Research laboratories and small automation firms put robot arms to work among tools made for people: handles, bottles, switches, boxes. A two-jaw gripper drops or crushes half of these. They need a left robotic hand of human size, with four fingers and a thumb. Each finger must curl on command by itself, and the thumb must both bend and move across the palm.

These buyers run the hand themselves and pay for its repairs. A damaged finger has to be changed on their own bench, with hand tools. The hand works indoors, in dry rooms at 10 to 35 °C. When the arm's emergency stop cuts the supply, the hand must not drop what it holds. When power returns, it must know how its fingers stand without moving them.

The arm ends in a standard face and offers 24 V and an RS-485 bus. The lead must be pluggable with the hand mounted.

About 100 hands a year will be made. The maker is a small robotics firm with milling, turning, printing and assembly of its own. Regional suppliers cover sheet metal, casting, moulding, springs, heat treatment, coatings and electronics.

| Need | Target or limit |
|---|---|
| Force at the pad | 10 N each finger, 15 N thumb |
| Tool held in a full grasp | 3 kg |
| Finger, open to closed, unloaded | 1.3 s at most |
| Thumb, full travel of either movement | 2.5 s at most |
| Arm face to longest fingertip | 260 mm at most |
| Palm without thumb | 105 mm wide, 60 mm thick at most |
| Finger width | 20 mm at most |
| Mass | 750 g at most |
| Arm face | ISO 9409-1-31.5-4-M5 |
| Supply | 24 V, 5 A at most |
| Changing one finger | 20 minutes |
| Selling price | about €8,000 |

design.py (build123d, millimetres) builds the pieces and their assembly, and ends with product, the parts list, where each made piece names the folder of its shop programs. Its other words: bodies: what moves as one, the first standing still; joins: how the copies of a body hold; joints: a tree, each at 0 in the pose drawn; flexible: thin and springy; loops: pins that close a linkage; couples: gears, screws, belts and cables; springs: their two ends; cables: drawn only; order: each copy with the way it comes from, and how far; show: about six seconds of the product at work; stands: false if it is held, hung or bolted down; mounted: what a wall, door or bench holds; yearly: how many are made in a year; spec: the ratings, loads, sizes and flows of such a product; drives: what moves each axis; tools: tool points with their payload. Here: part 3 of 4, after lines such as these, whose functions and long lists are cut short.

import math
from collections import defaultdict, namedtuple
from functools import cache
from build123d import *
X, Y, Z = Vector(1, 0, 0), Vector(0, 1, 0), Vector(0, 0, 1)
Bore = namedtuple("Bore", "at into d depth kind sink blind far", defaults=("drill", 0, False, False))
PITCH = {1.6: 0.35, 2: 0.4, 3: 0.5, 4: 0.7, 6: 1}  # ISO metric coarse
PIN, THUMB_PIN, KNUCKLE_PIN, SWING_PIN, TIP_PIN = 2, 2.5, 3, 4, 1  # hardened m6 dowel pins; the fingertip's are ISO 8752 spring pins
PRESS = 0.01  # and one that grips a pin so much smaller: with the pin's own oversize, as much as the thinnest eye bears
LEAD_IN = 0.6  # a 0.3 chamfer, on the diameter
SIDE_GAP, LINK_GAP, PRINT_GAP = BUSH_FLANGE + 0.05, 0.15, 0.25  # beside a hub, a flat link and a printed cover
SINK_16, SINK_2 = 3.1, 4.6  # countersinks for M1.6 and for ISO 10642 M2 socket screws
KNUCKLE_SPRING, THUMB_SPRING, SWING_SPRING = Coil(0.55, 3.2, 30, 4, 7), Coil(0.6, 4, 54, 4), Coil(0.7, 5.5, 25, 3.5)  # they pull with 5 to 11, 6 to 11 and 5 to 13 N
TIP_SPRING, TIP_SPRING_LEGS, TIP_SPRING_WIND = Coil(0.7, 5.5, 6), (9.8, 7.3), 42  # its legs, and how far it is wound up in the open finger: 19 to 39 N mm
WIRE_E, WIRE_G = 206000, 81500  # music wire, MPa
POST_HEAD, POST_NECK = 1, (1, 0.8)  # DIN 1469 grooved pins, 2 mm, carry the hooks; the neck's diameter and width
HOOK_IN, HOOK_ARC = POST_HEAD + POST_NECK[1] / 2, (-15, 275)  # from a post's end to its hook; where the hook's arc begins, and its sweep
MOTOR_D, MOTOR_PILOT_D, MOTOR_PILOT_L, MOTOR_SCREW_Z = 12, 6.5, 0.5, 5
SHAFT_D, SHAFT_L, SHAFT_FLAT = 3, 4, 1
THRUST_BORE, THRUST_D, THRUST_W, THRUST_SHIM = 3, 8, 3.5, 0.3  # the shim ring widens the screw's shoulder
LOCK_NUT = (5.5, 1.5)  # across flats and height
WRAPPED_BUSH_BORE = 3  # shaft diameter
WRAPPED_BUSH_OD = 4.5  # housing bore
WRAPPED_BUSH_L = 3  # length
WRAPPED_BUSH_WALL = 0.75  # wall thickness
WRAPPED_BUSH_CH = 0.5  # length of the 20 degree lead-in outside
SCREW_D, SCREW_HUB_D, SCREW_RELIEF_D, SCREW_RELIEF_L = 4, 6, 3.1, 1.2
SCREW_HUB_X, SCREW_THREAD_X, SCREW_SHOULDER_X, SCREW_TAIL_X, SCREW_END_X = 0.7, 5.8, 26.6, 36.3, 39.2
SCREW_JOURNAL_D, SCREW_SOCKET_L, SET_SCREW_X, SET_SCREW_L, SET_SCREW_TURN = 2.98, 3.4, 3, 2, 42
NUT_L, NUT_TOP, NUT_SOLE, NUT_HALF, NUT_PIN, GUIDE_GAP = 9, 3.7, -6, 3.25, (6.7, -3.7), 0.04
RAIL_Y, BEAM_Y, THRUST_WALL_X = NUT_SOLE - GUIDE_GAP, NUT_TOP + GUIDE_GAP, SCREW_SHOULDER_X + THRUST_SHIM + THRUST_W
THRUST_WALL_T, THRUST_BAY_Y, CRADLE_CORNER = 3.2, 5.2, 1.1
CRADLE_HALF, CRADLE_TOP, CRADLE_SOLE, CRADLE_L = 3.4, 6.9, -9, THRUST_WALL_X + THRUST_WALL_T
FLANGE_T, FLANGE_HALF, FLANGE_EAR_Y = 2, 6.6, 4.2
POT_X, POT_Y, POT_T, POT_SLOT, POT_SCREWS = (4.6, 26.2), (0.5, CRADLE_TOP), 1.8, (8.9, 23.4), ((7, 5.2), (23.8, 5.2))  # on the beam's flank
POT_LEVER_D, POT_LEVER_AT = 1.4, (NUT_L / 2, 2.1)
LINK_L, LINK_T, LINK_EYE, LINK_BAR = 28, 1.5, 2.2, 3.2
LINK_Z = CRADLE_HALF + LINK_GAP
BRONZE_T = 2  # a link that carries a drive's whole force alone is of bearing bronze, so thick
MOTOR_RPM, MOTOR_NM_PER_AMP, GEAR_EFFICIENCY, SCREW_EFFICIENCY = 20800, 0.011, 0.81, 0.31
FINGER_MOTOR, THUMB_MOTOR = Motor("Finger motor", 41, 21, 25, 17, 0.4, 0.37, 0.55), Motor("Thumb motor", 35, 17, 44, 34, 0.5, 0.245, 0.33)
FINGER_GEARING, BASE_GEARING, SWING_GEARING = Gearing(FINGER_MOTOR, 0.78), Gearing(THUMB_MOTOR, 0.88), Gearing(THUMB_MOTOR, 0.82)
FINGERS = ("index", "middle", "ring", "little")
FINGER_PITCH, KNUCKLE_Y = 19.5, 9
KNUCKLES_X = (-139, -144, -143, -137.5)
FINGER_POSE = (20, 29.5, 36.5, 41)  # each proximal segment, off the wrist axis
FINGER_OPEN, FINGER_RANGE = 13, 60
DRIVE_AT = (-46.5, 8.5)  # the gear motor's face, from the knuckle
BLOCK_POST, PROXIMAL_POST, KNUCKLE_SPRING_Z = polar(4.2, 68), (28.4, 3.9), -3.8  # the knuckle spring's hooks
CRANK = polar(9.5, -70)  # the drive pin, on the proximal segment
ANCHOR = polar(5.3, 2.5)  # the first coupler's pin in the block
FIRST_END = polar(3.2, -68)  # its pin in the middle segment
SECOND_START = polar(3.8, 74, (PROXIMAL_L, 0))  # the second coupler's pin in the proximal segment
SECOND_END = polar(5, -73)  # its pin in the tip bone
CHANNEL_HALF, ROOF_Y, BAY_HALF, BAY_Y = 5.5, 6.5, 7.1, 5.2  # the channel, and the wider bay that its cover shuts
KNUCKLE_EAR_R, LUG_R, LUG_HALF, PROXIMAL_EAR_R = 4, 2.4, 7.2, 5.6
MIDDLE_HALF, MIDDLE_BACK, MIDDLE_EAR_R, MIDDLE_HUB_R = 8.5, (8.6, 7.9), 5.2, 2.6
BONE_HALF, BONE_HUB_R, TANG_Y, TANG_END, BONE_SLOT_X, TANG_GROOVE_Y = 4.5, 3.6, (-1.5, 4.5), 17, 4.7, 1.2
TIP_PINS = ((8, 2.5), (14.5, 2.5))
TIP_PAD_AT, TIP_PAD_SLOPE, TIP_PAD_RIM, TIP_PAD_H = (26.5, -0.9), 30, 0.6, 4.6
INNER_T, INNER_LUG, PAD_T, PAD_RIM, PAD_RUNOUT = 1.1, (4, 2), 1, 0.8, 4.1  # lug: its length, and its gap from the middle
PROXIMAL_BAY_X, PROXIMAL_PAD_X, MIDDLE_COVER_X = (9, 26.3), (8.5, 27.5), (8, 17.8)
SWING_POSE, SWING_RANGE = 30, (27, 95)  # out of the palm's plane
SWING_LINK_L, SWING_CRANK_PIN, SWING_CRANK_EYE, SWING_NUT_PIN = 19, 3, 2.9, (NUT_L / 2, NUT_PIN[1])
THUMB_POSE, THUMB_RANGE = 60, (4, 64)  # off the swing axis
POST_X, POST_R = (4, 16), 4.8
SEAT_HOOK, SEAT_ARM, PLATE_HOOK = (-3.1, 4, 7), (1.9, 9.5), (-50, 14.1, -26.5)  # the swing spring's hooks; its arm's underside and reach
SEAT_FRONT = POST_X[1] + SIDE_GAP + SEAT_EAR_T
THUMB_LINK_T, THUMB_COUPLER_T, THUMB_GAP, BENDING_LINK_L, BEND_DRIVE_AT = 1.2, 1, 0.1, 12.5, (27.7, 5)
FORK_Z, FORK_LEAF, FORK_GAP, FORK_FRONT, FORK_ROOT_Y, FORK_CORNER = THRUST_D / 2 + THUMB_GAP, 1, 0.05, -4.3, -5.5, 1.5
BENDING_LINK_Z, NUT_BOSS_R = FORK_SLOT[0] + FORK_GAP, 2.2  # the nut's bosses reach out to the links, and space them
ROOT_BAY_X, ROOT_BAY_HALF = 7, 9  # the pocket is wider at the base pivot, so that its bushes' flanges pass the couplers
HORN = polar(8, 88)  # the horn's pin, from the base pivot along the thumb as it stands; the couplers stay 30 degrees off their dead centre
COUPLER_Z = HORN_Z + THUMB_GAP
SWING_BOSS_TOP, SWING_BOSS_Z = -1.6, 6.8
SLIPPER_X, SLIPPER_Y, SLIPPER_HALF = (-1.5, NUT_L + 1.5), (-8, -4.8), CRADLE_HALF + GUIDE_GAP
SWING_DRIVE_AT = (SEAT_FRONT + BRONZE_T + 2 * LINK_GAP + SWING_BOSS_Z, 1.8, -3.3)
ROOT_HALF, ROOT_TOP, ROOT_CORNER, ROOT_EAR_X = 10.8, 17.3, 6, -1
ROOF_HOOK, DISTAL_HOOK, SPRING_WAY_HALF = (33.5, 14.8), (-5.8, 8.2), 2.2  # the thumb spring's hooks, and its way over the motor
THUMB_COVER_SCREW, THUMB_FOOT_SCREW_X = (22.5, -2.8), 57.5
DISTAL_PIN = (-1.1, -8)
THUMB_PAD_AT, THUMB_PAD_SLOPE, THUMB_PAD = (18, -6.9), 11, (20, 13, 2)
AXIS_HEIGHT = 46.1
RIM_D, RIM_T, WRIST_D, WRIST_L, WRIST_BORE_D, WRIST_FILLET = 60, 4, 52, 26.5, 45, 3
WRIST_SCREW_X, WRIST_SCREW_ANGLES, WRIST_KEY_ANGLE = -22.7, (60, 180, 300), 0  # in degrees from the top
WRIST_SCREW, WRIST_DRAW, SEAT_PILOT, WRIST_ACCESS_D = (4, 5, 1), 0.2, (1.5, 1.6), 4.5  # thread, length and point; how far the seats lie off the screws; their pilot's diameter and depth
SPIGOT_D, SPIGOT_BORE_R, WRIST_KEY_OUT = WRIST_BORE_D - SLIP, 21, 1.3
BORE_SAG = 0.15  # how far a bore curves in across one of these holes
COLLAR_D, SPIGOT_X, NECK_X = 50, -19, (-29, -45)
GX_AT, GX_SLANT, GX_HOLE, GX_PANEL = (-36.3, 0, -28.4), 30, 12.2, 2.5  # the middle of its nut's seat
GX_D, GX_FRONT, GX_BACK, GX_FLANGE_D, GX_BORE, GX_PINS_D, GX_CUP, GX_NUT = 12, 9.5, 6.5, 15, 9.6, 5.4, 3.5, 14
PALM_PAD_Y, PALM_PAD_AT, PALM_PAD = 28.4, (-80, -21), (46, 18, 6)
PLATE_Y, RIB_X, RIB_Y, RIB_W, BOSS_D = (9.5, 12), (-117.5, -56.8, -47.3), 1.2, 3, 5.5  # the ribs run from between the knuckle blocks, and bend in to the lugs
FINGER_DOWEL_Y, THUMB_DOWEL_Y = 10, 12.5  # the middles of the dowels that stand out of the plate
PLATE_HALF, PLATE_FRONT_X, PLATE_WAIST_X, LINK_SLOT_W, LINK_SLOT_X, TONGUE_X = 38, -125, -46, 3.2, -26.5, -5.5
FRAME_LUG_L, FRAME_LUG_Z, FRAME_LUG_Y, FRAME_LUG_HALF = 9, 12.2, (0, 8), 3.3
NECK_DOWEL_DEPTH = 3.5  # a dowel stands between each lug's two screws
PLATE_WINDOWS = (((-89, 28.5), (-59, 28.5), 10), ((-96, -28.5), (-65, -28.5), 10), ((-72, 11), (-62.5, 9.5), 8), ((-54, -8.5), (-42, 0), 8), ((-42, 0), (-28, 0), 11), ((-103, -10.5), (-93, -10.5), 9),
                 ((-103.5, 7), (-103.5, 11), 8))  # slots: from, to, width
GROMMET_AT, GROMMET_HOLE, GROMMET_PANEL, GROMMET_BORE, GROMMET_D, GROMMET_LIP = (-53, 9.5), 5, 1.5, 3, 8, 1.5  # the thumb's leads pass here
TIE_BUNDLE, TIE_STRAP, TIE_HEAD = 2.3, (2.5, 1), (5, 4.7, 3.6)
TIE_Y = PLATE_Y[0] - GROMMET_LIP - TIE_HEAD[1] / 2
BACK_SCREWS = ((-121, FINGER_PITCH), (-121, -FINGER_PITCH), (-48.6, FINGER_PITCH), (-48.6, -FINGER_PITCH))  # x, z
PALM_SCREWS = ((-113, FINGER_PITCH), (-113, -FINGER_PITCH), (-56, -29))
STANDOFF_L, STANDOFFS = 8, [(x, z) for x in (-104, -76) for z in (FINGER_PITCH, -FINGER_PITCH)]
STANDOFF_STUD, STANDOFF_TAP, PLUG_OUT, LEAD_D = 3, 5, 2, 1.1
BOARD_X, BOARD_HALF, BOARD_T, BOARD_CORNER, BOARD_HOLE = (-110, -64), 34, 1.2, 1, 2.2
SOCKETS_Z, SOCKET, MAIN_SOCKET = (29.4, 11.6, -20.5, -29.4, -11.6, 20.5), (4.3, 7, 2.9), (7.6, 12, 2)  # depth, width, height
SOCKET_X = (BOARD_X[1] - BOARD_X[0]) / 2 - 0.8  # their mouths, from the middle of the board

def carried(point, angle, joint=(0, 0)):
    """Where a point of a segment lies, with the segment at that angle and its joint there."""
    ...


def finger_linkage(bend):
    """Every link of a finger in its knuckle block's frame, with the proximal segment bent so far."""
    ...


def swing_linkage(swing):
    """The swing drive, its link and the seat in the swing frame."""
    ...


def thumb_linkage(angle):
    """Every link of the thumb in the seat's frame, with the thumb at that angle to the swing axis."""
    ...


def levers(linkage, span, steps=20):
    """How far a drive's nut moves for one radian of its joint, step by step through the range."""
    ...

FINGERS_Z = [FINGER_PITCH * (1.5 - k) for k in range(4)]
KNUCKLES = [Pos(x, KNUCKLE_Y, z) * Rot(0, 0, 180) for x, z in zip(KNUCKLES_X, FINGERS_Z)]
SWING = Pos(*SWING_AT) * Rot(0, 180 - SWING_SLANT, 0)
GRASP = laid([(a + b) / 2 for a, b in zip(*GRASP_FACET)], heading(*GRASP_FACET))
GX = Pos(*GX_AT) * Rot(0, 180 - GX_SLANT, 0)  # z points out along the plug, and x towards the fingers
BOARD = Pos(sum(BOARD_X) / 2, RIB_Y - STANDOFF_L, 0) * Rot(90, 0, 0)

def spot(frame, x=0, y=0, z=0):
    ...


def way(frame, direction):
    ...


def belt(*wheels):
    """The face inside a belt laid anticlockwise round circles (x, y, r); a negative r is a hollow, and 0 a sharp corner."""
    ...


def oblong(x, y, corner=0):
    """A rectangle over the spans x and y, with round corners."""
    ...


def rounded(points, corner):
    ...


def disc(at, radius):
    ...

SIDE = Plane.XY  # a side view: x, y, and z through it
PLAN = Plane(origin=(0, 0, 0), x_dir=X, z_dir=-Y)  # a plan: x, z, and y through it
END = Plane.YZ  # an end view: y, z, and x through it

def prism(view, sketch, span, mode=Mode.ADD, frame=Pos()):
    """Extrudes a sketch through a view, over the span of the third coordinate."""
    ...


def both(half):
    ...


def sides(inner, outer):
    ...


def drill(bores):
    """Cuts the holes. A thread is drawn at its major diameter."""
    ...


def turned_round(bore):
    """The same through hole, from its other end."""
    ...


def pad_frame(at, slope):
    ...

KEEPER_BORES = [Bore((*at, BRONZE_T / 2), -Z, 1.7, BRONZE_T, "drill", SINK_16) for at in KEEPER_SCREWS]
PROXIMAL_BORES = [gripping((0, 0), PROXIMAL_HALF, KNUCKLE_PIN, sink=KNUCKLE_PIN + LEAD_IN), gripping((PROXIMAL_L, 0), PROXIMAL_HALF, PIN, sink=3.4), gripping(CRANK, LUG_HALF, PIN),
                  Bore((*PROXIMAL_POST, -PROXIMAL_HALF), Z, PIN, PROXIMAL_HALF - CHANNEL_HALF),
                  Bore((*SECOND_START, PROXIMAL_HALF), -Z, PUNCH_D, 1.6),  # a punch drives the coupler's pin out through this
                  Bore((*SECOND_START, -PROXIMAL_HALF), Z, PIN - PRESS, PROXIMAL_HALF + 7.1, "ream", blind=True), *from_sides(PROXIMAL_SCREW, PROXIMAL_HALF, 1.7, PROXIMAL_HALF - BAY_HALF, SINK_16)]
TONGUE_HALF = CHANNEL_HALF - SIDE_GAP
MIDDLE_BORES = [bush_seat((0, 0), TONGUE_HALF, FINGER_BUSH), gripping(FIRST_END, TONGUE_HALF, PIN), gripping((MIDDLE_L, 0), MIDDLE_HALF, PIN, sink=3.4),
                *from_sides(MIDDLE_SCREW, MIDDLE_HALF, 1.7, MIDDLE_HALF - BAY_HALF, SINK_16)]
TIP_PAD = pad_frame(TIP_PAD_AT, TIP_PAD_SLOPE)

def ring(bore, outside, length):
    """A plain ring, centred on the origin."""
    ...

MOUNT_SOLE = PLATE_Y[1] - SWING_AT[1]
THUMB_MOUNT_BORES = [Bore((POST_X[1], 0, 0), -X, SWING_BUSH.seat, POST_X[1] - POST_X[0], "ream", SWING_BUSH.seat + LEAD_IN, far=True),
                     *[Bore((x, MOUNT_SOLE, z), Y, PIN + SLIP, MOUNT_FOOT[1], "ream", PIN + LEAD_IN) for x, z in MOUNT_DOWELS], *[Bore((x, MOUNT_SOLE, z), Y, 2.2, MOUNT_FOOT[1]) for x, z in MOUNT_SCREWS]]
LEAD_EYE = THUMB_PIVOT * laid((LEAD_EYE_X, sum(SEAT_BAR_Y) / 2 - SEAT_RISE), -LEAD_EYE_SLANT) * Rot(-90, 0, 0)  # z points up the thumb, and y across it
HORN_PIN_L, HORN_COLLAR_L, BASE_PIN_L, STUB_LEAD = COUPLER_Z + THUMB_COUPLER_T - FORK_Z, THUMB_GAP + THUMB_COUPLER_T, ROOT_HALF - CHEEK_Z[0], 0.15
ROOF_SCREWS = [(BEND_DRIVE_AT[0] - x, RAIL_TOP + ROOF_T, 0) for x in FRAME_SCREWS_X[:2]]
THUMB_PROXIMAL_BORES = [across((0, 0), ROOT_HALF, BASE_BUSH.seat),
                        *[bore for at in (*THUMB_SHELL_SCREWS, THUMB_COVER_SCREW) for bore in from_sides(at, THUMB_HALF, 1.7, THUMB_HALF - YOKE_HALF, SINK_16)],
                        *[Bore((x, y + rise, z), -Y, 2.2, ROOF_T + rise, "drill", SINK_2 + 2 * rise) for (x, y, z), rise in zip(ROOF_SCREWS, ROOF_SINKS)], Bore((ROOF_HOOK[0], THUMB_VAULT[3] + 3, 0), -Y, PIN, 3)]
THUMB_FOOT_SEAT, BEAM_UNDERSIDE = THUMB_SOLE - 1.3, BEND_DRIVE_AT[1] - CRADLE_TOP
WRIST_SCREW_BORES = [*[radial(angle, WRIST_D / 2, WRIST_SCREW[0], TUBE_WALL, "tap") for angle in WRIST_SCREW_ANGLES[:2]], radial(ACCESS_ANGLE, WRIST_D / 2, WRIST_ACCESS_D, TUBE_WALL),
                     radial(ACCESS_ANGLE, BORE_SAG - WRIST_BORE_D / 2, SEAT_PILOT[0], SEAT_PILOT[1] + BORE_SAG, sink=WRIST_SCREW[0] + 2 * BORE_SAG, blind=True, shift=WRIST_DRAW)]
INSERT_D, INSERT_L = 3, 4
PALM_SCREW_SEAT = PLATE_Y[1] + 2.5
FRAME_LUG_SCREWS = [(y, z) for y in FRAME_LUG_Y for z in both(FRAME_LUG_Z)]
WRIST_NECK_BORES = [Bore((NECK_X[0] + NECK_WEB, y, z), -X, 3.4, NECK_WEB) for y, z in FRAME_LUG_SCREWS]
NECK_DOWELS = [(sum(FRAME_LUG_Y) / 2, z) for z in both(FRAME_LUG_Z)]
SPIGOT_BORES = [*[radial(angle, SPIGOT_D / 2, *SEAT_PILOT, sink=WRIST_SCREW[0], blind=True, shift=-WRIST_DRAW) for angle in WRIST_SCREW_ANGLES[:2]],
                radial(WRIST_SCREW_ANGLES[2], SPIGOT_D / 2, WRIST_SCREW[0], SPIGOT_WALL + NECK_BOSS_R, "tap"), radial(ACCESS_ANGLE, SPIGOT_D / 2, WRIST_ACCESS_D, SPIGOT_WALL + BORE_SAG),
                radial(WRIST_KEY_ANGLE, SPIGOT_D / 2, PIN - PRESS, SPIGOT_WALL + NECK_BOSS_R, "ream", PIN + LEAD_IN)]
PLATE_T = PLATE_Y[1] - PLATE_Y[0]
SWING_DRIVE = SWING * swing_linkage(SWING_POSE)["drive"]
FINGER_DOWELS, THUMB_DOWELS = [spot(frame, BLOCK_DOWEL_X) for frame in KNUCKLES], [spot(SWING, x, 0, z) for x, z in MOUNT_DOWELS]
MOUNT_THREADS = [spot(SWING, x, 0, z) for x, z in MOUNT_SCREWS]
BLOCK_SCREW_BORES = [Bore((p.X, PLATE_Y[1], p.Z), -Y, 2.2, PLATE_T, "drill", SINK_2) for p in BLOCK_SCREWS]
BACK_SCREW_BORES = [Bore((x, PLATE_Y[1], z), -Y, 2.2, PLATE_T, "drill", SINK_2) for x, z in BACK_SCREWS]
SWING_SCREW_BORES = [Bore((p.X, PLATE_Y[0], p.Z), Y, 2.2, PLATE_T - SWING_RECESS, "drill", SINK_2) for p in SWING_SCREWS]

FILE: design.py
PALM_FRAME_BORES = [*BLOCK_SCREW_BORES, *BACK_SCREW_BORES, *SWING_SCREW_BORES, Bore((PLATE_HOOK[0], PLATE_Y[1], PLATE_HOOK[2]), -Y, PIN, PLATE_T),
                    *[Bore((p.X, y, p.Z), into, PIN - PRESS, PLATE_T, "ream", PIN + LEAD_IN) for dowels, y, into in ((FINGER_DOWELS, PLATE_Y[1], -Y), (THUMB_DOWELS, PLATE_Y[0], Y)) for p in dowels],
                    *[Bore((x, PLATE_Y[1], z), -Y, 2, 3.2, "tap", blind=True) for x, z in PALM_SCREWS[:2]],
                    *[Bore((x, PLATE_Y[0], z), Y, 2, PLATE_T, "tap") for x, z in [PALM_SCREWS[2], *[(p.X, p.Z) for p in MOUNT_THREADS]]], *[Bore((x, RIB_Y, z), Y, 2, 4, "tap", blind=True) for x, z in STANDOFFS],
                    *[Bore((NECK_X[0], y, z), -X, 3, FRAME_LUG_L, "tap") if y < RIB_Y else Bore((NECK_X[0], y, z), -X, 3, 6.5, "tap", blind=True) for y, z in FRAME_LUG_SCREWS],
                    *[Bore((NECK_X[0], *at), -X, PIN - PRESS, NECK_DOWEL_DEPTH, "ream", PIN + LEAD_IN, blind=True) for at in NECK_DOWELS]]

def make_palm_frame():
    rear, lug_x, lug_half = NECK_X[0], NECK_X[0] - FRAME_LUG_L, FRAME_LUG_Z + FRAME_LUG_HALF
    edge = [(PLATE_FRONT_X, PLATE_HALF - 2.5), (PLATE_WAIST_X - 12, PLATE_HALF - 2.5), (PLATE_WAIST_X + 0.5, PLATE_HALF - 9.5), (PLATE_WAIST_X + 0.5, lug_half), (rear, lug_half)]
    with BuildPart() as frame:
        prism(PLAN, rounded([(x, -z) for x, z in edge] + edge[::-1], 2), PLATE_Y)
        for x, z in zip(KNUCKLES_X, FINGERS_Z):  # a tongue under each knuckle block, between the slots for its links
            prism(PLAN, oblong((x - TONGUE_X, PLATE_FRONT_X + 2), (z - CRADLE_HALF + 0.2, z + CRADLE_HALF - 0.2), 1), PLATE_Y)
            for span in sides(CRADLE_HALF - 0.2, CRADLE_HALF - 0.2 + LINK_SLOT_W):
                prism(PLAN, oblong((x, x - LINK_SLOT_X), (z + span[0], z + span[1]), 1.5), PLATE_Y, Mode.SUBTRACT)
        for side in (1, -1):
            z, lug_z = side * FINGER_PITCH, side * FRAME_LUG_Z
            prism(PLAN, belt((RIB_X[0] + RIB_W / 2, z, RIB_W / 2), (RIB_X[1], z, RIB_W / 2)), (RIB_Y, PLATE_Y[0]))
            prism(PLAN, belt((RIB_X[1], z, RIB_W / 2), (RIB_X[2], lug_z, RIB_W / 2)), (RIB_Y, PLATE_Y[0]))
            prism(PLAN, oblong((RIB_X[2], lug_x + 1), (lug_z - RIB_W / 2, lug_z + RIB_W / 2)), (RIB_Y, PLATE_Y[0]))
            prism(PLAN, oblong((lug_x, rear), (lug_z - FRAME_LUG_HALF, lug_z + FRAME_LUG_HALF), 2), (FRAME_LUG_Y[0] - 3, PLATE_Y[0]))
        for at in STANDOFFS:
            prism(PLAN, disc(at, BOSS_D / 2 - 0.25), (RIB_Y, PLATE_Y[0]))
        for start, end, width in PLATE_WINDOWS:
            prism(PLAN, belt((*start, width / 2), (*end, width / 2)), PLATE_Y, Mode.SUBTRACT)
        prism(PLAN, oblong((POST_X[1] - 0.3, SWING_DRIVE_AT[0] - SWING_BOSS_Z + 0.4), (-18, 8), 2), (MOUNT_SOLE - PLATE_T, 0), Mode.SUBTRACT, SWING)  # the swing crank and its link dip through the plate
        prism(PLAN, oblong((-1.6, CRADLE_L + 1.6), both(CRADLE_HALF + 0.05), 1.5), (CRADLE_SOLE, 0), Mode.SUBTRACT, SWING_DRIVE)
        prism(PLAN, disc(GROMMET_AT, GROMMET_D / 2 + 1), (PLATE_Y[0] + GROMMET_PANEL, PLATE_Y[1]), Mode.SUBTRACT)
        prism(PLAN, disc(GROMMET_AT, GROMMET_HOLE / 2), PLATE_Y, Mode.SUBTRACT)
        prism(PLAN, Pos(*GROMMET_AT) * oblong((-GROMMET_D, 0), both(LINK_SLOT_W / 2)), PLATE_Y, Mode.SUBTRACT)  # the leads slip in from the window, so their plug needn't pass the grommet's hole
        drill(PALM_FRAME_BORES)
    return frame.part


BOARD_HOLES = [(x - sum(BOARD_X) / 2, z) for x, z in STANDOFFS]


def make_main_board():
    with BuildPart() as board:
        with BuildSketch():
            RectangleRounded(BOARD_X[1] - BOARD_X[0], 2 * BOARD_HALF, BOARD_CORNER)
            with Locations(*BOARD_HOLES):
                Circle(BOARD_HOLE / 2, mode=Mode.SUBTRACT)
        extrude(amount=BOARD_T)
    return board.part


# ---------------------------------------------------------------- bought parts
CAP_HEADS = {1.6: (3, 1.6, 1.5), 2: (3.8, 2, 1.5), 3: (5.5, 3, 2.5)}  # ISO 4762: head diameter, head height, key
SUNK_HEADS = {1.6: (3, 0.9), 2: (4.5, 1.3)}  # head diameter, key
PIN_LEADS = {2: 0.35, 2.5: 0.4, 3: 0.5, 4: 0.63}  # ISO 8734: length of the lead
SUNK = 0.05  # how far a countersunk head lies under its face
UP, DOWN = (Align.CENTER, Align.CENTER, Align.MIN), (Align.CENTER, Align.CENTER, Align.MAX)


def key_socket(top, key, depth):
    with BuildSketch(Plane.XY.offset(top)) as socket:
        RegularPolygon(key / 2, 6, major_radius=False)
    extrude(socket.sketch, amount=-depth, mode=Mode.SUBTRACT)


def make_cap_screw(d, length):
    head_d, head_h, key = CAP_HEADS[d]
    with BuildPart() as screw:
        Cylinder(d / 2, length, align=DOWN)
        Cylinder(head_d / 2, head_h, align=UP)
        key_socket(head_h, key, head_h / 2)
    return screw.part


def cross_recess(span, depth):
    for turn in (0, 90):
        prism(PLAN, rounded([(-span / 2, 0), (-span / 6, -depth), (span / 6, -depth), (span / 2, 0)], 0), both(span / 8), Mode.SUBTRACT, Rot(0, 0, turn))


def make_sunk_screw(d, length, cross=False):
    head_d, key = SUNK_HEADS[d]
    with BuildPart() as screw:
        Cylinder(d / 2, length, align=DOWN)
        Cone(d / 2, head_d / 2, (head_d - d) / 2, align=DOWN)
        if cross:
            cross_recess(d, 0.8)
        else:
            key_socket(0, key, 0.6)
    return screw.part


def make_set_screw():
    with BuildPart() as screw:
        Cylinder(0.8, SET_SCREW_L, align=DOWN)
        key_socket(0, 0.7, 0.7)
    return screw.part


CONE_L = (WRIST_SCREW[0] - WRIST_SCREW[2]) / 2
CONE_TOP = CONE_L - WRIST_DRAW - WRIST_SCREW[1]  # from the mouth of its seat, when it bears on one flank


def make_cone_screw():
    d, length, point_d = WRIST_SCREW
    with BuildPart() as screw:
        Cylinder(d / 2, length - CONE_L, align=DOWN)
        with Locations((0, 0, -length)):
            Cone(point_d / 2, d / 2, CONE_L, align=UP)
        key_socket(0, 2, 1.5)
    return screw.part


def make_pin(d, length):
    lead = PIN_LEADS[d]
    with BuildPart() as pin:
        with Locations((0, 0, lead)):
            Cylinder(d / 2, length - lead, align=UP)
        fillet(pin.edges().sort_by(Axis.Z)[-1], 0.08 * d)
        Cone(d / 2 - lead * math.tan(math.radians(15)), d / 2, lead, align=UP)
    return pin.part


def make_spring_pin(d, length):
    """A slotted tube, drawn a little into the hole that it springs against."""
    with BuildPart() as pin:
        Cylinder(0.53 * d, length)
        chamfer(pin.edges().filter_by(GeomType.CIRCLE), 0.1 * d)
        Cylinder(0.33 * d, length, mode=Mode.SUBTRACT)
        Box(d, 0.1 * d, length, align=(Align.MIN, Align.CENTER, Align.CENTER), mode=Mode.SUBTRACT)
    return pin.part


def make_post(length):
    """A grooved pin with a neck for a spring's hook, which lies on z = 0; the shank points down."""
    with BuildPart() as post:
        prism(SIDE, disc((0, 0), PIN / 2 + 0.02), (HOOK_IN - length, HOOK_IN))  # its three ridges are drawn as an oversize
        chamfer(post.edges().filter_by(GeomType.CIRCLE), 0.2)
        prism(SIDE, disc((0, 0), PIN) - disc((0, 0), POST_NECK[0] / 2), both(POST_NECK[1] / 2), Mode.SUBTRACT)
    return post.part


def make_tension_spring(coil, span, crossed=False):
    """Stretched between posts at z = 0 and z = span. The first post lies along y, the second too, or crossed along x. The coils are drawn as a tube"""
    radius = (coil.outer - coil.wire) / 2
    eye = radius - (coil.wire + POST_NECK[0]) / 2
    start, end = eye + radius + coil.shank, span - eye - radius
    wire = Plane.XZ.location * disc((radius, 0), coil.wire / 2)
    with BuildPart() as spring:
        prism(SIDE, disc((0, 0), coil.outer / 2) - disc((0, 0), coil.outer / 2 - coil.wire), (start, end))
        for centre, root, inward, post in ((eye, start, Z, Y), (span - eye, end, -Z, X if crossed else -Y)):
            with Locations(Plane(Z * root, inward, post)):
                Box(1.2 * coil.wire, 2 * radius, 1.2 * coil.wire)
            revolve(Plane(Z * centre, inward, post).location * Rot(0, 0, HOOK_ARC[0]) * wire, Axis(Z * centre, post), HOOK_ARC[1])
        if coil.shank:
            prism(SIDE, disc((0, 0), 0.48 * coil.wire), (eye + radius, start))
    return spring.part


def tip_spring_legs(bend):
    """The ways in which the legs leave the coil, in the tip's frame: back to the middle segment's roof, and ahead to the roof of the fingertip's pocket."""
    links, radius = finger_linkage(bend), (TIP_SPRING.outer - TIP_SPRING.wire) / 2
    rear, front = (math.degrees(math.asin((roof - TIP_SPRING.wire / 2 + 0.04) / math.hypot(leg, radius)) - math.atan2(radius, leg)) for roof, leg in zip((ROOF_Y, TANG_Y[1]), TIP_SPRING_LEGS))
    return 180 - rear + (links["tip"].inverse() * links["middle"]).orientation.Z, front


def make_tip_spring(bend):
    """The torsion spring on the end joint of a finger that is bent so far. The coils are drawn as a tube"""
    wire, outer, turns = TIP_SPRING[:3]
    half = (turns + 1) * wire / 2
    with BuildPart() as spring:
        prism(SIDE, disc((0, 0), outer / 2) - disc((0, 0), outer / 2 - wire), both(half))
        for angle, leg, side in zip(tip_spring_legs(bend), TIP_SPRING_LEGS, (-1, 1)):
            prism(END, disc((side * (outer - wire) / 2, side * (half - wire / 2)), 0.48 * wire), (0, leg), frame=Rot(0, 0, angle))
    return spring.part


def make_thrust_washer():
    return ring(THRUST_BORE + 0.2, THRUST_D, THRUST_W / 3)


def make_thrust_race():
    return ring(THRUST_BORE, THRUST_D - 0.2, 2 * THRUST_W / 3)


def make_wrapped_bush_bush():
    lead = WRAPPED_BUSH_CH * math.tan(math.radians(20))
    with BuildPart() as bush:
        Cylinder(WRAPPED_BUSH_OD / 2, WRAPPED_BUSH_L, align=(Align.CENTER, Align.CENTER, Align.MIN))
        chamfer(bush.edges().filter_by(GeomType.CIRCLE), WRAPPED_BUSH_CH, lead, reference=bush.faces().filter_by(GeomType.CYLINDER)[0])
        Cylinder(WRAPPED_BUSH_BORE / 2, 3 * WRAPPED_BUSH_L, mode=Mode.SUBTRACT)
        chamfer(bush.edges().filter_by(GeomType.CIRCLE).filter_by(lambda e: abs(e.radius - WRAPPED_BUSH_BORE / 2) < 0.01), 0.2 * WRAPPED_BUSH_WALL)
        with Locations((0, -WRAPPED_BUSH_OD / 2, 0)):
            Box(0.1 + 0.008 * WRAPPED_BUSH_OD, WRAPPED_BUSH_OD, 3 * WRAPPED_BUSH_L, mode=Mode.SUBTRACT)  # the joint
    return bush.part


def make_lock_nut():
    with BuildPart() as nut:
        with BuildSketch():
            RegularPolygon(LOCK_NUT[0] / 2, 6, major_radius=False)
            Circle(THRUST_BORE / 2, mode=Mode.SUBTRACT)
        extrude(amount=LOCK_NUT[1])
    return nut.part


MOTOR_BORES = [Bore((0, 0, z), -X, 1.6, 3) for z in both(MOTOR_SCREW_Z)]


def make_gear_motor(length):
    with BuildPart() as motor:
        prism(END, disc((0, 0), MOTOR_D / 2), (-length, 0))
        prism(END, disc((0, 0), MOTOR_PILOT_D / 2 - 0.015), (0, MOTOR_PILOT_L))
        drill([Bore((MOTOR_PILOT_L, 0, 0), -X, SHAFT_D + 0.06, 4), *MOTOR_BORES])
    return motor.part


def make_motor_shaft():
    with BuildPart() as shaft:
        prism(END, disc((0, 0), SHAFT_D / 2 - 0.005), (-3, SHAFT_L))
        prism(SIDE, oblong((SCREW_HUB_X + 0.3, SHAFT_L), both(SHAFT_D)), (SHAFT_FLAT, SHAFT_D), Mode.SUBTRACT)
    return shaft.part


POT_BORES = [Bore((*at, CRADLE_HALF + POT_T), -Z, 1.7, POT_T, "drill", SINK_16) for at in POT_SCREWS]


def make_potentiometer():
    with BuildPart() as pot:
        prism(SIDE, oblong(POT_X, POT_Y), (CRADLE_HALF, CRADLE_HALF + POT_T))
        prism(SIDE, oblong(POT_X, (POT_Y[0], BEAM_Y)), (CRADLE_HALF, CRADLE_HALF + 0.2), Mode.SUBTRACT)
        prism(SIDE, Pos(0, POT_LEVER_AT[1]) * oblong(POT_SLOT, both(POT_LEVER_D / 2 + 0.35)), (CRADLE_HALF, CRADLE_HALF + 1.2), Mode.SUBTRACT)
        drill(POT_BORES)
    return pot.part


def make_wiper():
    with BuildPart() as wiper:
        prism(SIDE, disc(POT_LEVER_AT, POT_LEVER_D / 2), (NUT_HALF - 0.9, CRADLE_HALF + 0.3))
        prism(SIDE, Pos(*POT_LEVER_AT) * oblong(both(1), both(POT_LEVER_D / 2 + 0.3)), (CRADLE_HALF + 0.3, CRADLE_HALF + 1.15))
    return wiper.part


def make_insert():
    with BuildPart() as insert:
        Cylinder(INSERT_D / 2, INSERT_L, align=DOWN)
        Cylinder(1, INSERT_L, align=DOWN, mode=Mode.SUBTRACT)
    return insert.part


def make_standoff():
    with BuildPart() as standoff:
        with BuildSketch():
            RegularPolygon(2, 6, major_radius=False)
        extrude(amount=STANDOFF_L)
        Cylinder(1, STANDOFF_STUD, align=DOWN)
        drill([Bore((0, 0, STANDOFF_L), -Z, 2, STANDOFF_TAP)])
    return standoff.part


def make_socket(depth, width, height):
    """A side-entry socket, its mouth at x = 0, with a rib that keys its plug."""
    with BuildPart() as socket:
        prism(SIDE, oblong((-depth, 0), both(width / 2)), (0, height))
        prism(SIDE, oblong((1 - depth, 0), both(width / 2 - 0.5)), (0.4, height - 0.4), Mode.SUBTRACT)
        prism(SIDE, oblong((1 - depth, 0), (1, 1.5)), (0.4, 0.8))
    return socket.part


def make_plug(depth, width, height):
    with BuildPart() as plug:
        prism(SIDE, oblong((1 - depth, PLUG_OUT), both(width / 2 - 0.48)), (0.4, height - 0.4))
        prism(SIDE, oblong((1 - depth, 0), (0.95, 1.55)), (0.4, 0.85), Mode.SUBTRACT)
    return plug.part


def make_grommet():
    """Its panel lies between z = 0 and GROMMET_PANEL."""
    with BuildPart() as grommet:
        for span in ((-GROMMET_LIP, 0), (GROMMET_PANEL, GROMMET_PANEL + GROMMET_LIP)):
            prism(SIDE, disc((0, 0), GROMMET_D / 2), span)
        fillet(grommet.edges().filter_by(GeomType.CIRCLE), 0.4 * GROMMET_LIP)
        prism(SIDE, disc((0, 0), GROMMET_HOLE / 2), (0, GROMMET_PANEL))
        Cylinder(GROMMET_BORE / 2, 4 * GROMMET_D, mode=Mode.SUBTRACT)
    return grommet.part


def make_cable_tie():
    """Drawn tight round leads that run along y, its tail cut flush."""
    (width, thickness), (length, breadth, height), r = TIE_STRAP, TIE_HEAD, TIE_BUNDLE / 2
    with BuildPart() as tie:
        with Locations((-r - thickness / 2, 0, -r - height / 2)):
            Box(length, breadth, height)
            fillet(tie.edges().filter_by(Axis.Z), length / 5)
            fillet(tie.faces().sort_by(Axis.Z)[0].edges(), thickness / 3)
            Box(2 * thickness, width + 0.6, height, mode=Mode.SUBTRACT)
            Box(thickness, width, height)
        with BuildSketch(Plane.XZ):
            for size, mode in ((r + thickness, Mode.ADD), (r, Mode.SUBTRACT)):
                Circle(size, mode=mode)
                Rectangle(size, size, align=Align.MAX, mode=mode)
        extrude(amount=width / 2, both=True)
    return tie.part


def make_gx_shell():
    with BuildPart() as shell:
        prism(SIDE, disc((0, 0), GX_D / 2), (-GX_BACK, GX_FRONT))
        chamfer(shell.faces().sort_by(Axis.Z)[-1].edges(), 0.4)
        prism(SIDE, disc((0, 0), GX_FLANGE_D / 2), (-2, 0))
        prism(SIDE, disc((0, 0), GX_BORE / 2), (-GX_BACK, GX_FRONT), Mode.SUBTRACT)
        prism(SIDE, oblong(both(1.1), (0, GX_BORE / 2 + 0.6)), (0, GX_FRONT), Mode.SUBTRACT)  # the slot for the plug's key
    return shell.part


def gx_pin_places():
    return PolarLocations(GX_PINS_D / 2, 4, start_angle=45)


def make_gx_insert():
    with BuildPart() as insert:
        prism(SIDE, disc((0, 0), GX_BORE / 2 - 0.03), (-GX_BACK, 1))
        with gx_pin_places():
            Cylinder(0.53, 3 * GX_BACK, mode=Mode.SUBTRACT)
    return insert.part


def make_gx_pins():
    with BuildPart() as pins:
        with Locations((0, 0, -GX_BACK - GX_CUP)), gx_pin_places():
            Cylinder(0.5, GX_BACK + GX_CUP + GX_FRONT - 2, align=UP)
            Cylinder(0.32, GX_CUP - 0.5, align=UP, mode=Mode.SUBTRACT)  # solder cups
    return pins.part


def make_gx_nut():
    with BuildPart() as nut:
        with BuildSketch(Plane.XY.offset(2)):
            RegularPolygon(GX_NUT / 2, 6, major_radius=False)
            Circle(GX_D / 2 + 0.04, mode=Mode.SUBTRACT)
        extrude(amount=2)
    return nut.part


# ---------------------------------------------------------------- where every copy lies, what holds it, and the order in which it goes in
HAND = Pos(0, 0, AXIS_HEIGHT)
PLACES, BODIES = defaultdict(list), defaultdict(list, palm=[])
JOINS, JOINTS, LOOPS, COUPLES, DRIVES, TOOLS, LOADS, SPRINGS = [], [], [], [], [], [], [], []
SPANS, SPRING_NAMES = {}, {}
FINGER_FORCE, THUMB_FORCE = 10, 15  # newtons at the pad


def put(piece, place, body, on=(), by="press"):
    """Places a copy of a piece on a body, joins it to the copies named, and gives its name."""
    PLACES[piece].append(HAND * place)
    copy = f"{piece}-{len(PLACES[piece])}"
    BODIES[body].append(copy)
    JOINS.extend([copy, other, by] for other in on)
    return copy


def point(frame, *at):
    return list(spot(HAND * frame, *at))


def step(copies, frame=None, *moves):
    """A step of the assembly. The moves, given in the frame, lead from the copies' place outward."""
    copies = {"put": [copies] if isinstance(copies, str) else list(copies)}
    ways = [way(frame, move) for move in moves]
    if len(ways) == 1:
        return {**copies, "from": list(ways[0].normalized()), "travel": ways[0].length}
    return {**copies, "path": [list(move) for move in ways]} if ways else copies


def group(name, steps, frame, *moves):
    return [{"group": name, "steps": steps}, step("@" + name, frame, *moves)]


def hinge(name, on, moves, frame, axis=-Z, **more):
    JOINTS.append({"name": name, "type": "hinge", "on": on, "moves": moves, "at": point(frame), "axis": list(way(frame, axis)), **more})


def loop(first, second, frame):
    LOOPS.append({"between": [first, second], "at": point(frame), "axis": list(way(frame, Z))})


def grip(copy, pad, height, newtons, tried=True):
    """Names a pad as a tool point, and the force that presses on it."""
    TOOLS.append({"on": copy, "at": point(pad, 0, 0, height), "payload_kg": newtons / 10})
    if tried:
        LOADS.append({"on": copy, "at": point(pad), "way": list(way(pad, -Z)), "newtons": newtons})


def gear_torque(motor, amps):
    return MOTOR_NM_PER_AMP * amps * motor.ratio * GEAR_EFFICIENCY


def rating(gearing, arms):
    """A joint's torques where its lever is shortest, and its mean speed without load."""
    motor, gain = gearing.motor, 2 * math.pi * min(arms) / PITCH[SCREW_D] * SCREW_EFFICIENCY * gearing.linkage_efficiency
    nut_speed = MOTOR_RPM / motor.ratio / 60 * PITCH[SCREW_D]
    return {"rated": round(gear_torque(motor, motor.rated_amps) * gain, 2), "peak": round(gear_torque(motor, motor.most_amps) * gain, 2), "speed": round(math.degrees(nut_speed * len(arms) / sum(arms)))}


def facing(frame, at, head):
    """The place of a screw at that point of the frame, with its head that way."""
    return frame * Plane(origin=at, z_dir=head).location


def screw_in(piece, frame, bores, body, under=SUNK, travel=12):
    """Puts a screw into each of the holes, and gives the steps."""
    places = [facing(frame, Vector(bore.at) + bore.into * under, -bore.into) for bore in bores]
    return [step(put(piece, place, body), place, Z * travel) for place in places]


def fit_drive(name, body, links, joint, gearing, arms, nut_piece="Drive nut"):
    """Puts a gear motor, screw, nut and potentiometer into the cradle at links["drive"], and gives the steps."""
    frame, screw, nut = links["drive"], f"{name} screw", f"{name} nut"
    along, turned = frame * Rot(0, 90, 0), frame * Rot(SET_SCREW_TURN, 0, 0)
    bush = put("Journal bush", along * Pos(0, 0, THRUST_WALL_X + (THRUST_WALL_T - WRAPPED_BUSH_L) / 2), body, [links["cradle"]])
    shim = put("Thrust shim", along * Pos(0, 0, SCREW_SHOULDER_X + THRUST_SHIM / 2), screw)
    thrust = [[put("Thrust washer", along * Pos(0, 0, seat + side * THRUST_W / 6), body), put("Thrust race", along * Pos(0, 0, seat + side * 2 * THRUST_W / 3), screw)]
              for seat, side in ((THRUST_WALL_X, -1), (CRADLE_L, 1))]
    motor = [put(gearing.motor.piece, frame, body), put(f"{gearing.motor.piece} shaft", turned, screw)]
    spindle, runner = put("Lead screw", turned, screw), put(nut_piece, links["nut"], nut)
    hinge(screw, body, screw, frame, X)
    JOINTS.append({"name": nut, "type": "slide", "on": body, "moves": nut, "at": point(links["nut"]), "axis": list(way(frame, -X))})
    COUPLES.append({"follows": screw, "drive": nut, "ratio": 360 / PITCH[SCREW_D], "between": [spindle, runner]})
    hinge(f"{name} link", nut, f"{name} link", links["link"])
    DRIVES.append({"joint": joint, "by": motor, **rating(gearing, arms)})
    return [step(bush, frame, X * -6, Z * 10), step(runner, frame, Z * -14), *[step(bearing, frame, Z * 12) for bearing in thrust], step(shim, frame, Z * 12), step(spindle, frame, X * -42),
            step(put("Lock nut", along * Pos(0, 0, CRADLE_L + THRUST_W), screw), frame, X * 2.4, Z * 12), step(motor, frame, X * -12),
            *[step(put("Motor screw", facing(frame, (FLANGE_T, 0, side * MOTOR_SCREW_Z), X), body), frame, X * 5, Z * 8 * side) for side in (1, -1)],
            step(put("Set screw", turned * Pos(SET_SCREW_X, 0, SHAFT_FLAT + SET_SCREW_L), screw), turned, Z * 8),
            step([put("Potentiometer", frame, body), put("Wiper", links["nut"], nut, [runner], "glue")], frame, Z * 8), *screw_in("Sensor screw", frame, POT_BORES, body)]


def fit_bushes(piece, frame, half, housing, body):
    """Presses a bush into each side of a hub that is twice half wide."""
    places = [facing(frame, (0, 0, side * half), Z * side) for side in (1, -1)]
    return [step(put(piece, place, body, [housing]), place, Z * 8) for place in places]


def fit_post(length, place, body, host, travel=10):
    """Drives a spring's post in until its neck lies at the place."""
    return step(put(f"Spring post 2x{length}", place, body, [host]), place, Z * travel)


def hook_spring(piece, coil, first, second):
    """Hooks a tension spring on two posts, each given as (body, place), and gives its copy."""
    reach = (second[1].position - first[1].position).normalized() * (coil.wire + POST_NECK[0]) / 2
    start, end = (spot(place, z=side * way(place, Z).dot(reach)) for (_, place), side in ((first, 1), (second, -1)))  # a slanting hook's wire lies in the middle of the neck
    SPANS[piece] = (end - start).length
    free, rate = (coil.turns + 1) * coil.wire + 2 * (coil.outer - 2 * coil.wire) + coil.shank, WIRE_G * coil.wire**4 / (8 * (coil.outer - coil.wire) ** 3 * coil.turns)
    SPRING_NAMES[piece] = (f"extension spring {coil.wire} x {coil.outer} x {free:.1f}{', one long hook' if coil.shank else ''}, music wire, {coil.turns} coils, {rate:.2f} N/mm, initial tension {coil.tension} N, "
                           f"free length {free:.1f}, fitted {SPANS[piece] + POST_NECK[0]:.1f}")
    copy = put(piece, Plane(start, way(first[1], Z).cross(end - start), end - start).location, second[0])
    SPRINGS.append({"copy": copy, "from": [first[0], point(Pos(start))], "to": [second[0], point(Pos(end))]})
    return copy


def seat_tip_spring(piece, frame, bend, middle, tip):
    """Seats the torsion spring of an end joint, and gives its copy."""
    wire, outer, turns = TIP_SPRING[:3]
    rate = WIRE_E * math.pi * wire**4 / 64 / (math.pi * (outer - wire) * turns + sum(TIP_SPRING_LEGS) / 3)
    wound = TIP_SPRING_WIND + tip_spring_legs(bend)[0] - tip_spring_legs(FINGER_OPEN)[0]
    SPRING_NAMES[piece] = f"torsion spring {wire} x {outer}, music wire, {turns} coils, {math.radians(rate):.2f} N mm per degree, wound up {wound:.0f} degrees as fitted"
    tips = [point(frame, *carried((leg, side * (outer - wire) / 2), angle), side * turns * wire / 2) for angle, leg, side in zip(tip_spring_legs(bend), TIP_SPRING_LEGS, (-1, 1))]
    copy = put(piece, frame, tip)
    SPRINGS.append({"copy": copy, "from": [middle, tips[0]], "to": [tip, tips[1]]})
    return copy


def fit_pin(size, frame, body, on, side=1):
    """Presses a pin in from that side, lead first, until its middle is at the frame's origin."""
    place = facing(frame, (0, 0, -side * float(size.split("x")[1]) / 2), Z * side)
    return step(put(f"Pin {size}", place, body, on), place, Z * 22)


def fit_inner_cover(kind, frame, body, span, face, screws):
    cover = put(f"{kind} cover", frame, body)
    pad = put(f"{kind} pad", frame * pad_frame((sum(span) / 2, face), 0), body, [cover], "glue")
    return [step(cover, frame, Y * -8), *screw_in("Cover screw", frame, screws, body), step(pad, frame, Y * -3)]


def fit_finger(name, knuckle, bend):
    """One finger with its drive: a module that is screwed to the palm frame."""
    at = {link: knuckle * place for link, place in finger_linkage(bend).items()}
    proximal, middle, tip, link, first, second = (f"{name} {part}" for part in ("proximal", "middle", "tip", "link", "first coupler", "second coupler"))
    block = at["cradle"] = put("Knuckle block", knuckle, "palm")
    near, far = put("Proximal segment", at["proximal"], proximal), put("Middle segment", at["middle"], middle)
    bone, cap = put("Tip bone", at["tip"], tip), put("Fingertip", at["tip"], tip)
    straps = [put("Drive link", at["link"] * Pos(0, 0, z), link) for z in both(LINK_Z + LINK_T / 2)]
    crank, anchor, first_end = at["proximal"] * Pos(*CRANK), knuckle * Pos(*ANCHOR), at["middle"] * Pos(*FIRST_END)
    second_start, second_end = at["proximal"] * Pos(*SECOND_START), at["tip"] * Pos(*SECOND_END)
    hinge(f"{name} knuckle", "palm", proximal, knuckle, range=[FINGER_OPEN - bend, FINGER_OPEN + FINGER_RANGE - bend])
    hinge(f"{name} middle joint", proximal, middle, at["middle"])
    hinge(f"{name} end joint", middle, tip, at["tip"])
    hinge(first, "palm", first, anchor)
    hinge(second, proximal, second, second_start)
    loop(link, proximal, crank)
    loop(first, middle, first_end)
    loop(second, tip, second_end)
    pad = at["tip"] * TIP_PAD
    grip(cap, pad, TIP_PAD_H, FINGER_FORCE, name == FINGERS[0])
    tip_steps = [step(bone), step(seat_tip_spring(f"{name.title()} tip spring", at["tip"], bend, middle, tip), at["tip"], Y * 12), *fit_bushes("Finger bush", at["tip"], BONE_HALF, bone, tip), step(cap, at["tip"], X * 20),
                 *[step(put("Spring pin", at["tip"] * Pos(*pin), tip, [bone, cap]), at["tip"], Z * 18) for pin in TIP_PINS], step(put("Tip pad", pad, tip, [cap], "glue"), pad, Z * 4),
                 step(put("Second coupler", at["second"], second), at["second"], X * -12), fit_pin("2x8", second_end, tip, [bone])]
    digit = [step(far), *fit_bushes("Finger bush", at["middle"], TONGUE_HALF, far, middle), *group(f"{name} fingertip", tip_steps, at["middle"], X * 40),
             fit_pin("2x16", at["tip"], middle, [far]), step(put("First coupler", at["first"], first), at["first"], X * -12), fit_pin("2x10", first_end, middle, [far]),
             step(near, at["middle"], X * -8, Y * 30), fit_pin("2x16", at["middle"], proximal, [near]), fit_pin("2x14", second_start, proximal, [near], -1)]
    posts = facing(knuckle, (*BLOCK_POST, KNUCKLE_SPRING_Z), -Z), facing(at["proximal"], (*PROXIMAL_POST, KNUCKLE_SPRING_Z), Z)
    spring = hook_spring(f"{name.title()} knuckle spring", KNUCKLE_SPRING, ("palm", posts[0] * Rot(180, 0, 0)), (proximal, posts[1]))  # the first hook's gap faces the bush
    drive = fit_drive(name, "palm", at, f"{name} knuckle", FINGER_GEARING, levers(finger_linkage, (FINGER_OPEN, FINGER_OPEN + FINGER_RANGE)))
    return [step(block), *fit_bushes("Knuckle bush", knuckle, CRADLE_HALF, block, "palm"), *drive, fit_post(6, posts[0], "palm", block), step(spring, knuckle, Z * -6), *group(f"{name} segments", digit, at["proximal"], X * 20),
            fit_pin("3x16", knuckle, proximal, [near]), fit_pin("2x6", anchor, "palm", [block], -1), fit_post(6, posts[1], proximal, near, -10), step(straps, knuckle, X * -8, Y * -25),
            fit_pin("2x12", at["link"], link, straps), fit_pin("2x16", crank, proximal, [near]),
            *fit_inner_cover("Proximal", at["proximal"], proximal, PROXIMAL_PAD_X, -PROXIMAL_EAR_R, PROXIMAL_BORES[-2:]), *fit_inner_cover("Middle", at["middle"], middle, MIDDLE_COVER_X, -MIDDLE_EAR_R - INNER_T, MIDDLE_BORES[-2:])]


SWING_LINKS = {link: SWING * place for link, place in swing_linkage(SWING_POSE).items()}
THUMB_LINKS = {link: SWING_LINKS["seat"] * place for link, place in thumb_linkage(THUMB_POSE).items()}
SWING_LINK_Z = -SWING_BOSS_Z - LINK_GAP - BRONZE_T / 2
SWING_POSTS = facing(SWING_LINKS["seat"], SEAT_HOOK, -X), facing(Pos(), PLATE_HOOK, Y)

def fit_thumb():
    """The thumb with its bending drive, on its seat and mount. Gives the steps and the swing link."""
    at, seat_frame = dict(THUMB_LINKS), SWING_LINKS["seat"]
    thumb, distal, swing_axis = at["proximal"], at["distal"], SWING * Rot(0, 90, 0)
    mount, seat, shell = put("Thumb mount", SWING, "palm"), put("Thumb seat", seat_frame, "thumb seat"), put("Thumb proximal", thumb, "thumb proximal")
    knuckle, cover, tip = put("Thumb knuckle", thumb, "thumb proximal"), put("Thumb cover", thumb, "thumb proximal"), put("Thumb distal", distal, "thumb distal")
    at["cradle"] = put("Drive frame", at["drive"], "thumb proximal")
    straps = [put("Bending link", at["link"] * Pos(0, 0, z), "thumb link") for z in both(BENDING_LINK_Z + THUMB_LINK_T / 2)]
    couplers = [put("Thumb coupler", at["coupler"] * Pos(0, 0, z), "thumb coupler") for z in both(COUPLER_Z + THUMB_COUPLER_T / 2)]
    horn, distal_pin, pad = thumb * Pos(*HORN), distal * Pos(*DISTAL_PIN), distal * pad_frame(THUMB_PAD_AT, THUMB_PAD_SLOPE)
    swing_link, crank = put("Swing link", SWING_LINKS["link"] * Pos(0, 0, SWING_LINK_Z), "swing link"), SWING_LINKS["link"] * Pos(SWING_LINK_L, 0, SWING_LINK_Z - 1.8)
    hinge("thumb swing", "palm", "thumb seat", SWING, X, range=[angle - SWING_POSE for angle in SWING_RANGE])
    # The thumb folds right down only when it has swung out over the palm; lying beside the index finger, it meets the hand first
    hinge("thumb base", "thumb seat", "thumb proximal", thumb, range=[THUMB_POSE - angle for angle in reversed(THUMB_RANGE)], after={"thumb swing": 50})
    hinge("thumb end joint", "thumb proximal", "thumb distal", distal)
    hinge("thumb coupler", "thumb seat", "thumb coupler", horn)
    loop("thumb link", "thumb seat", horn)
    loop("thumb coupler", "thumb distal", distal_pin)
    loop("swing link", "thumb seat", crank)
    grip(tip, pad, THUMB_PAD[2], THUMB_FORCE)
    posts = facing(thumb, (*ROOF_HOOK, 0), -Y), facing(distal, (*DISTAL_HOOK, 0), -Z)
    spring = hook_spring("Thumb spring", THUMB_SPRING, ("thumb distal", posts[1]), ("thumb proximal", posts[0]))
    base_bushes = [step(put("Base bush", facing(thumb, (0, 0, side * ROOT_BAY_HALF), Z * -side), "thumb proximal", [shell]), thumb, Z * -4 * side, Y * -12) for side in (1, -1)]
    drive = [step(at["cradle"]), *fit_drive("thumb", "thumb proximal", at, "thumb base", BASE_GEARING, levers(thumb_linkage, THUMB_RANGE), "Thumb nut"),
             step(straps, thumb, Y * 12), fit_pin("2x14", at["link"], "thumb link", straps)]
    end = [step(tip), step(put("Coupler rivet", distal_pin, "thumb coupler", couplers, "stake"), distal, Z * 22), *[step(coupler, distal, Z * side) for coupler, side in zip(couplers, both(6))],
           *group("thumb knuckle", [step(knuckle), *fit_bushes("Thumb bush", distal, CRADLE_HALF, knuckle, "thumb proximal")], thumb, X * -16, Y * 25),
           fit_pin("2.5x20", distal, "thumb distal", [tip]), step(put("Thumb pad", pad, "thumb distal", [tip], "glue"), pad, Z * 4)]
    return [step(mount), *fit_bushes("Swing bush", swing_axis * Pos(0, 0, sum(POST_X) / 2), (POST_X[1] - POST_X[0]) / 2, mount, "palm"),
            step(seat, seat_frame, Y * 20), fit_post(8, SWING_POSTS[0], "thumb seat", seat), fit_pin("4x20", swing_axis * Pos(0, 0, SEAT_FRONT / 2), "thumb seat", [seat]),
            fit_pin("3x6", crank, "thumb seat", [seat]), step(swing_link, SWING, X * 6), *group("thumb drive", drive, thumb, X * 25), *group("thumb end", end, thumb, X * 70),
            *[step(put("Horn pin", facing(horn, (0, 0, side * (FORK_Z + HORN_PIN_L / 2)), -side * Z), "thumb seat", [seat]), horn, Z * 10 * side) for side in (1, -1)],
            *group("thumb shell", [step(shell), *base_bushes, fit_post(6, posts[0], "thumb proximal", shell, -10), step(spring, thumb, Y * -25)], thumb, Y * 30), fit_post(10, posts[1], "thumb distal", tip, -14),
            *[step(put("Base pin", thumb * Pos(0, 0, side * (ROOT_HALF - BASE_PIN_L / 2)), "thumb seat", [seat]), thumb, Z * 10 * side) for side in (1, -1)],
            *screw_in("Frame screw M2x5", thumb, [Bore(at, -Y, 2, 0) for at in ROOF_SCREWS], "thumb proximal"),
            *screw_in("Shell screw", thumb, THUMB_PROXIMAL_BORES[1:5], "thumb proximal"), step(cover, thumb, Y * -8),
            *screw_in("Cover screw", thumb, THUMB_PROXIMAL_BORES[5:7], "thumb proximal"),
            *screw_in("Shell screw", thumb, [Bore((THUMB_FOOT_SCREW_X, THUMB_FOOT_SEAT, 0), Y, 1.6, 0)], "thumb proximal"),
            step(put("Lead bush", seat_frame * LEAD_EYE, "thumb seat", [seat]), seat_frame * LEAD_EYE, Z * -8)], swing_link


def fit_hand():
    """The whole hand, from the palm frame outward."""
    here = Pos()
    frame = put("Palm frame", here, "palm")
    order = [step(frame), *[fit_pin("2x6", facing(here, (p.X, y, p.Z), Y), "palm", [frame], side) for dowels, y, side in ((FINGER_DOWELS, FINGER_DOWEL_Y, 1), (THUMB_DOWELS, THUMB_DOWEL_Y, -1)) for p in dowels]]
    fingers = [fit_finger(*finger) for finger in zip(FINGERS, KNUCKLES, FINGER_POSE)]
    swing = {**SWING_LINKS, "cradle": put("Drive frame", SWING_DRIVE, "palm")}
    drive, keeper = fit_drive("swing", "palm", swing, "thumb swing", SWING_GEARING, levers(swing_linkage, SWING_RANGE), "Swing nut"), swing["nut"] * Pos(0, 0, SLIPPER_HALF + BRONZE_T / 2)
    order += group("swing drive", [step(swing["cradle"]), *drive], here, Y * 20)
    order += screw_in("Frame screw M2x4", here, SWING_SCREW_BORES, "palm")
    (thumb, swing_link), grommet = fit_thumb(), Pos(GROMMET_AT[0], PLATE_Y[0], GROMMET_AT[1]) * Rot(-90, 0, 0)
    order += [*group("thumb", thumb, here, Y * 30), *screw_in("Mount screw", SWING, [turned_round(bore) for bore in THUMB_MOUNT_BORES[-3:]], "palm", 0),
              fit_pin("2x12", swing["link"] * Pos(0, 0, SWING_LINK_Z - BRONZE_T / 2 + 6), "swing link", [swing_link]),
              step(put("Nut keeper", keeper, "swing nut"), keeper, Z * 8), *screw_in("Sensor screw", keeper, KEEPER_BORES, "swing nut"),
              step(put("Grommet", grommet, "palm"), here, Y * 6), step(put("Cable tie", Pos(GROMMET_AT[0], TIE_Y, GROMMET_AT[1]) * Rot(0, 0, 180), "palm"), here, Y * -8)]
    for k, (name, steps) in enumerate(zip(FINGERS, fingers)):
        order += [*group(f"{name} finger", steps, here, Y * -60), *screw_in("Frame screw M2x5", here, BLOCK_SCREW_BORES[2 * k:2 * k + 2], "palm")]
    order += [fit_pin("2x6", facing(here, (NECK_X[0] - NECK_DOWEL_DEPTH + 3, *at), X), "palm", [frame]) for at in NECK_DOWELS]
    panel, collar = GX * Pos(0, 0, -GX_PANEL), put("Wrist neck", here, "palm")
    shell = put("Wrist socket", panel, "palm")
    insert = put("Wrist socket insert", panel, "palm", [shell], "glue")
    neck = [step(collar), fit_pin("2x6", Rot(-WRIST_KEY_ANGLE, 0, 0) * Pos(WRIST_SCREW_X, 0, SPIGOT_D / 2 + WRIST_KEY_OUT - 3), "palm", [collar]),
            step([shell, insert, put("Wrist socket pins", panel, "palm", [insert], "glue")], GX, Z * -12, (22, 0, -13)), step(put("Wrist socket nut", panel * Pos(0, 0, GX_PANEL - 2), "palm"), GX, Z * 12)]
    order += [*group("neck", neck, here, X * 25), *screw_in("Neck screw", here, WRIST_NECK_BORES, "palm", 0, 20)]
    board = put("Main board", BOARD, "palm")
    sockets = [step(put(f"{kind} socket", place, "palm", [board], "solder"), BOARD, Z * 5) for kind, place in BOARD_SOCKETS]
    order += [step([put("Standoff", facing(here, (x, RIB_Y, z), -Y), "palm") for x, z in STANDOFFS], here, Y * -15), *group("board", [step(board), *sockets], here, Y * -15),
              *screw_in("Board screw", BOARD, [Bore((*at, BOARD_T), -Z, BOARD_HOLE, BOARD_T) for at in BOARD_HOLES], "palm", 0),
              *[step(put(f"{kind} plug", place, "palm", [BODIES["palm"][BODIES["palm"].index(board) + 1 + k]]), place, X * 6.5, Z * 12) for k, (kind, place) in enumerate(BOARD_SOCKETS)]]
    back, front = put("Back cover", here, "palm"), put("Palm cover", here, "palm")
    inserts = step([put("Insert", facing(here, (x, PLATE_Y[0], z), Y), "palm", [back]) for x, z in BACK_SCREWS], here, Y * 6)
    return [*order, *group("back cover", [step(back), inserts], here, Y * -40), *screw_in("Frame screw M2x6", here, BACK_SCREW_BORES, "palm"), fit_post(6, SWING_POSTS[1], "palm", frame),
            step(hook_spring("Swing spring", SWING_SPRING, ("thumb seat", SWING_POSTS[0]), ("palm", SWING_POSTS[1])), here, (0, 15, -15)), step(front, here, Y * 2, (-5, 3, 0), (0, 12, -8), Z * -90),
            *screw_in("Palm screw", here, [Bore((x, PALM_SCREW_SEAT, z), -Y, 2, 0) for x, z in PALM_SCREWS], "palm", 0, 18),
            step(put("Palm pad", Pos(PALM_PAD_AT[0], PALM_PAD_Y, PALM_PAD_AT[1]) * Rot(-90, 0, 0), "palm", [front], "glue"), here, Y * 4),
            step(put("Grasp pad", GRASP * Rot(-90, 0, 0), "palm", [front], "glue"), GRASP, Y * 4), step(put("Wrist flange", here, "palm"), here, X * 12),
            *screw_in("Flange screw", Pos(WRIST_DRAW), SPIGOT_BORES[:2], "palm", CONE_TOP), *screw_in("Flange screw", Pos(-WRIST_DRAW), WRIST_SCREW_BORES[3:], "palm", CONE_TOP + BORE_SAG, WRIST_D)]


BOARD_SOCKETS = [(kind, BOARD * Pos(SOCKET_X, z, BOARD_T)) for kind, z in [*[("Drive", z) for z in SOCKETS_Z], ("Supply", 0)]]
ORDER = fit_hand()


def via(frame, at, direction, body="palm"):
    return [body, point(frame, *at), list(way(frame, direction).normalized())]


def lead(socket, *through, d=LEAD_D, finish="black rubber"):
    """A lead that ends in the plug on that socket of the board."""
    return {"d": d, "finish": finish, "through": [*through, via(BOARD_SOCKETS[socket][1], (PLUG_OUT, 0, SOCKET[2] / 2), -X)]}


POT_LEAD = (POT_X[0], 5.4, CRADLE_HALF + POT_T / 2)  # where the potentiometer's lead leaves it


def finger_leads(k):
    """The motor's lead turns straight back into its plug; the potentiometer's runs beside the motor, under the board."""
    drive = KNUCKLES[k] * Pos(*DRIVE_AT)
    return [lead(k, via(drive, (-FINGER_MOTOR.length, 1, 0), -X), finish="red rubber"), lead(k, via(drive, POT_LEAD, -X), via(drive, (3 - FINGER_MOTOR.length, *POT_LEAD[1:]), -X))]


def swing_leads():
    window = [via(Pos(), (-51, PLATE_Y[1], -8), -Y), via(Pos(), (-50, 0, -6), -Y)]
    return [lead(4, via(SWING_DRIVE, (2 - THUMB_MOTOR.length, 0, -MOTOR_D / 2), -Z), via(Pos(), (-63, 19, -17), (0.7, -0.1, 0.7)), *window, finish="red rubber"),
            lead(4, via(SWING_DRIVE, POT_LEAD, -X), via(SWING_DRIVE, (-5, 0, 7.2), (-0.5, -1, 0)), via(SWING_DRIVE, (-13, -7.2, 0), (-0.7, 0, -1)), via(Pos(), (-72, 17, -19), (1, 0.5, 0)),
                 via(Pos(), (-63, 20.2, -16), (0.7, -0.1, 0.7)), *window)]
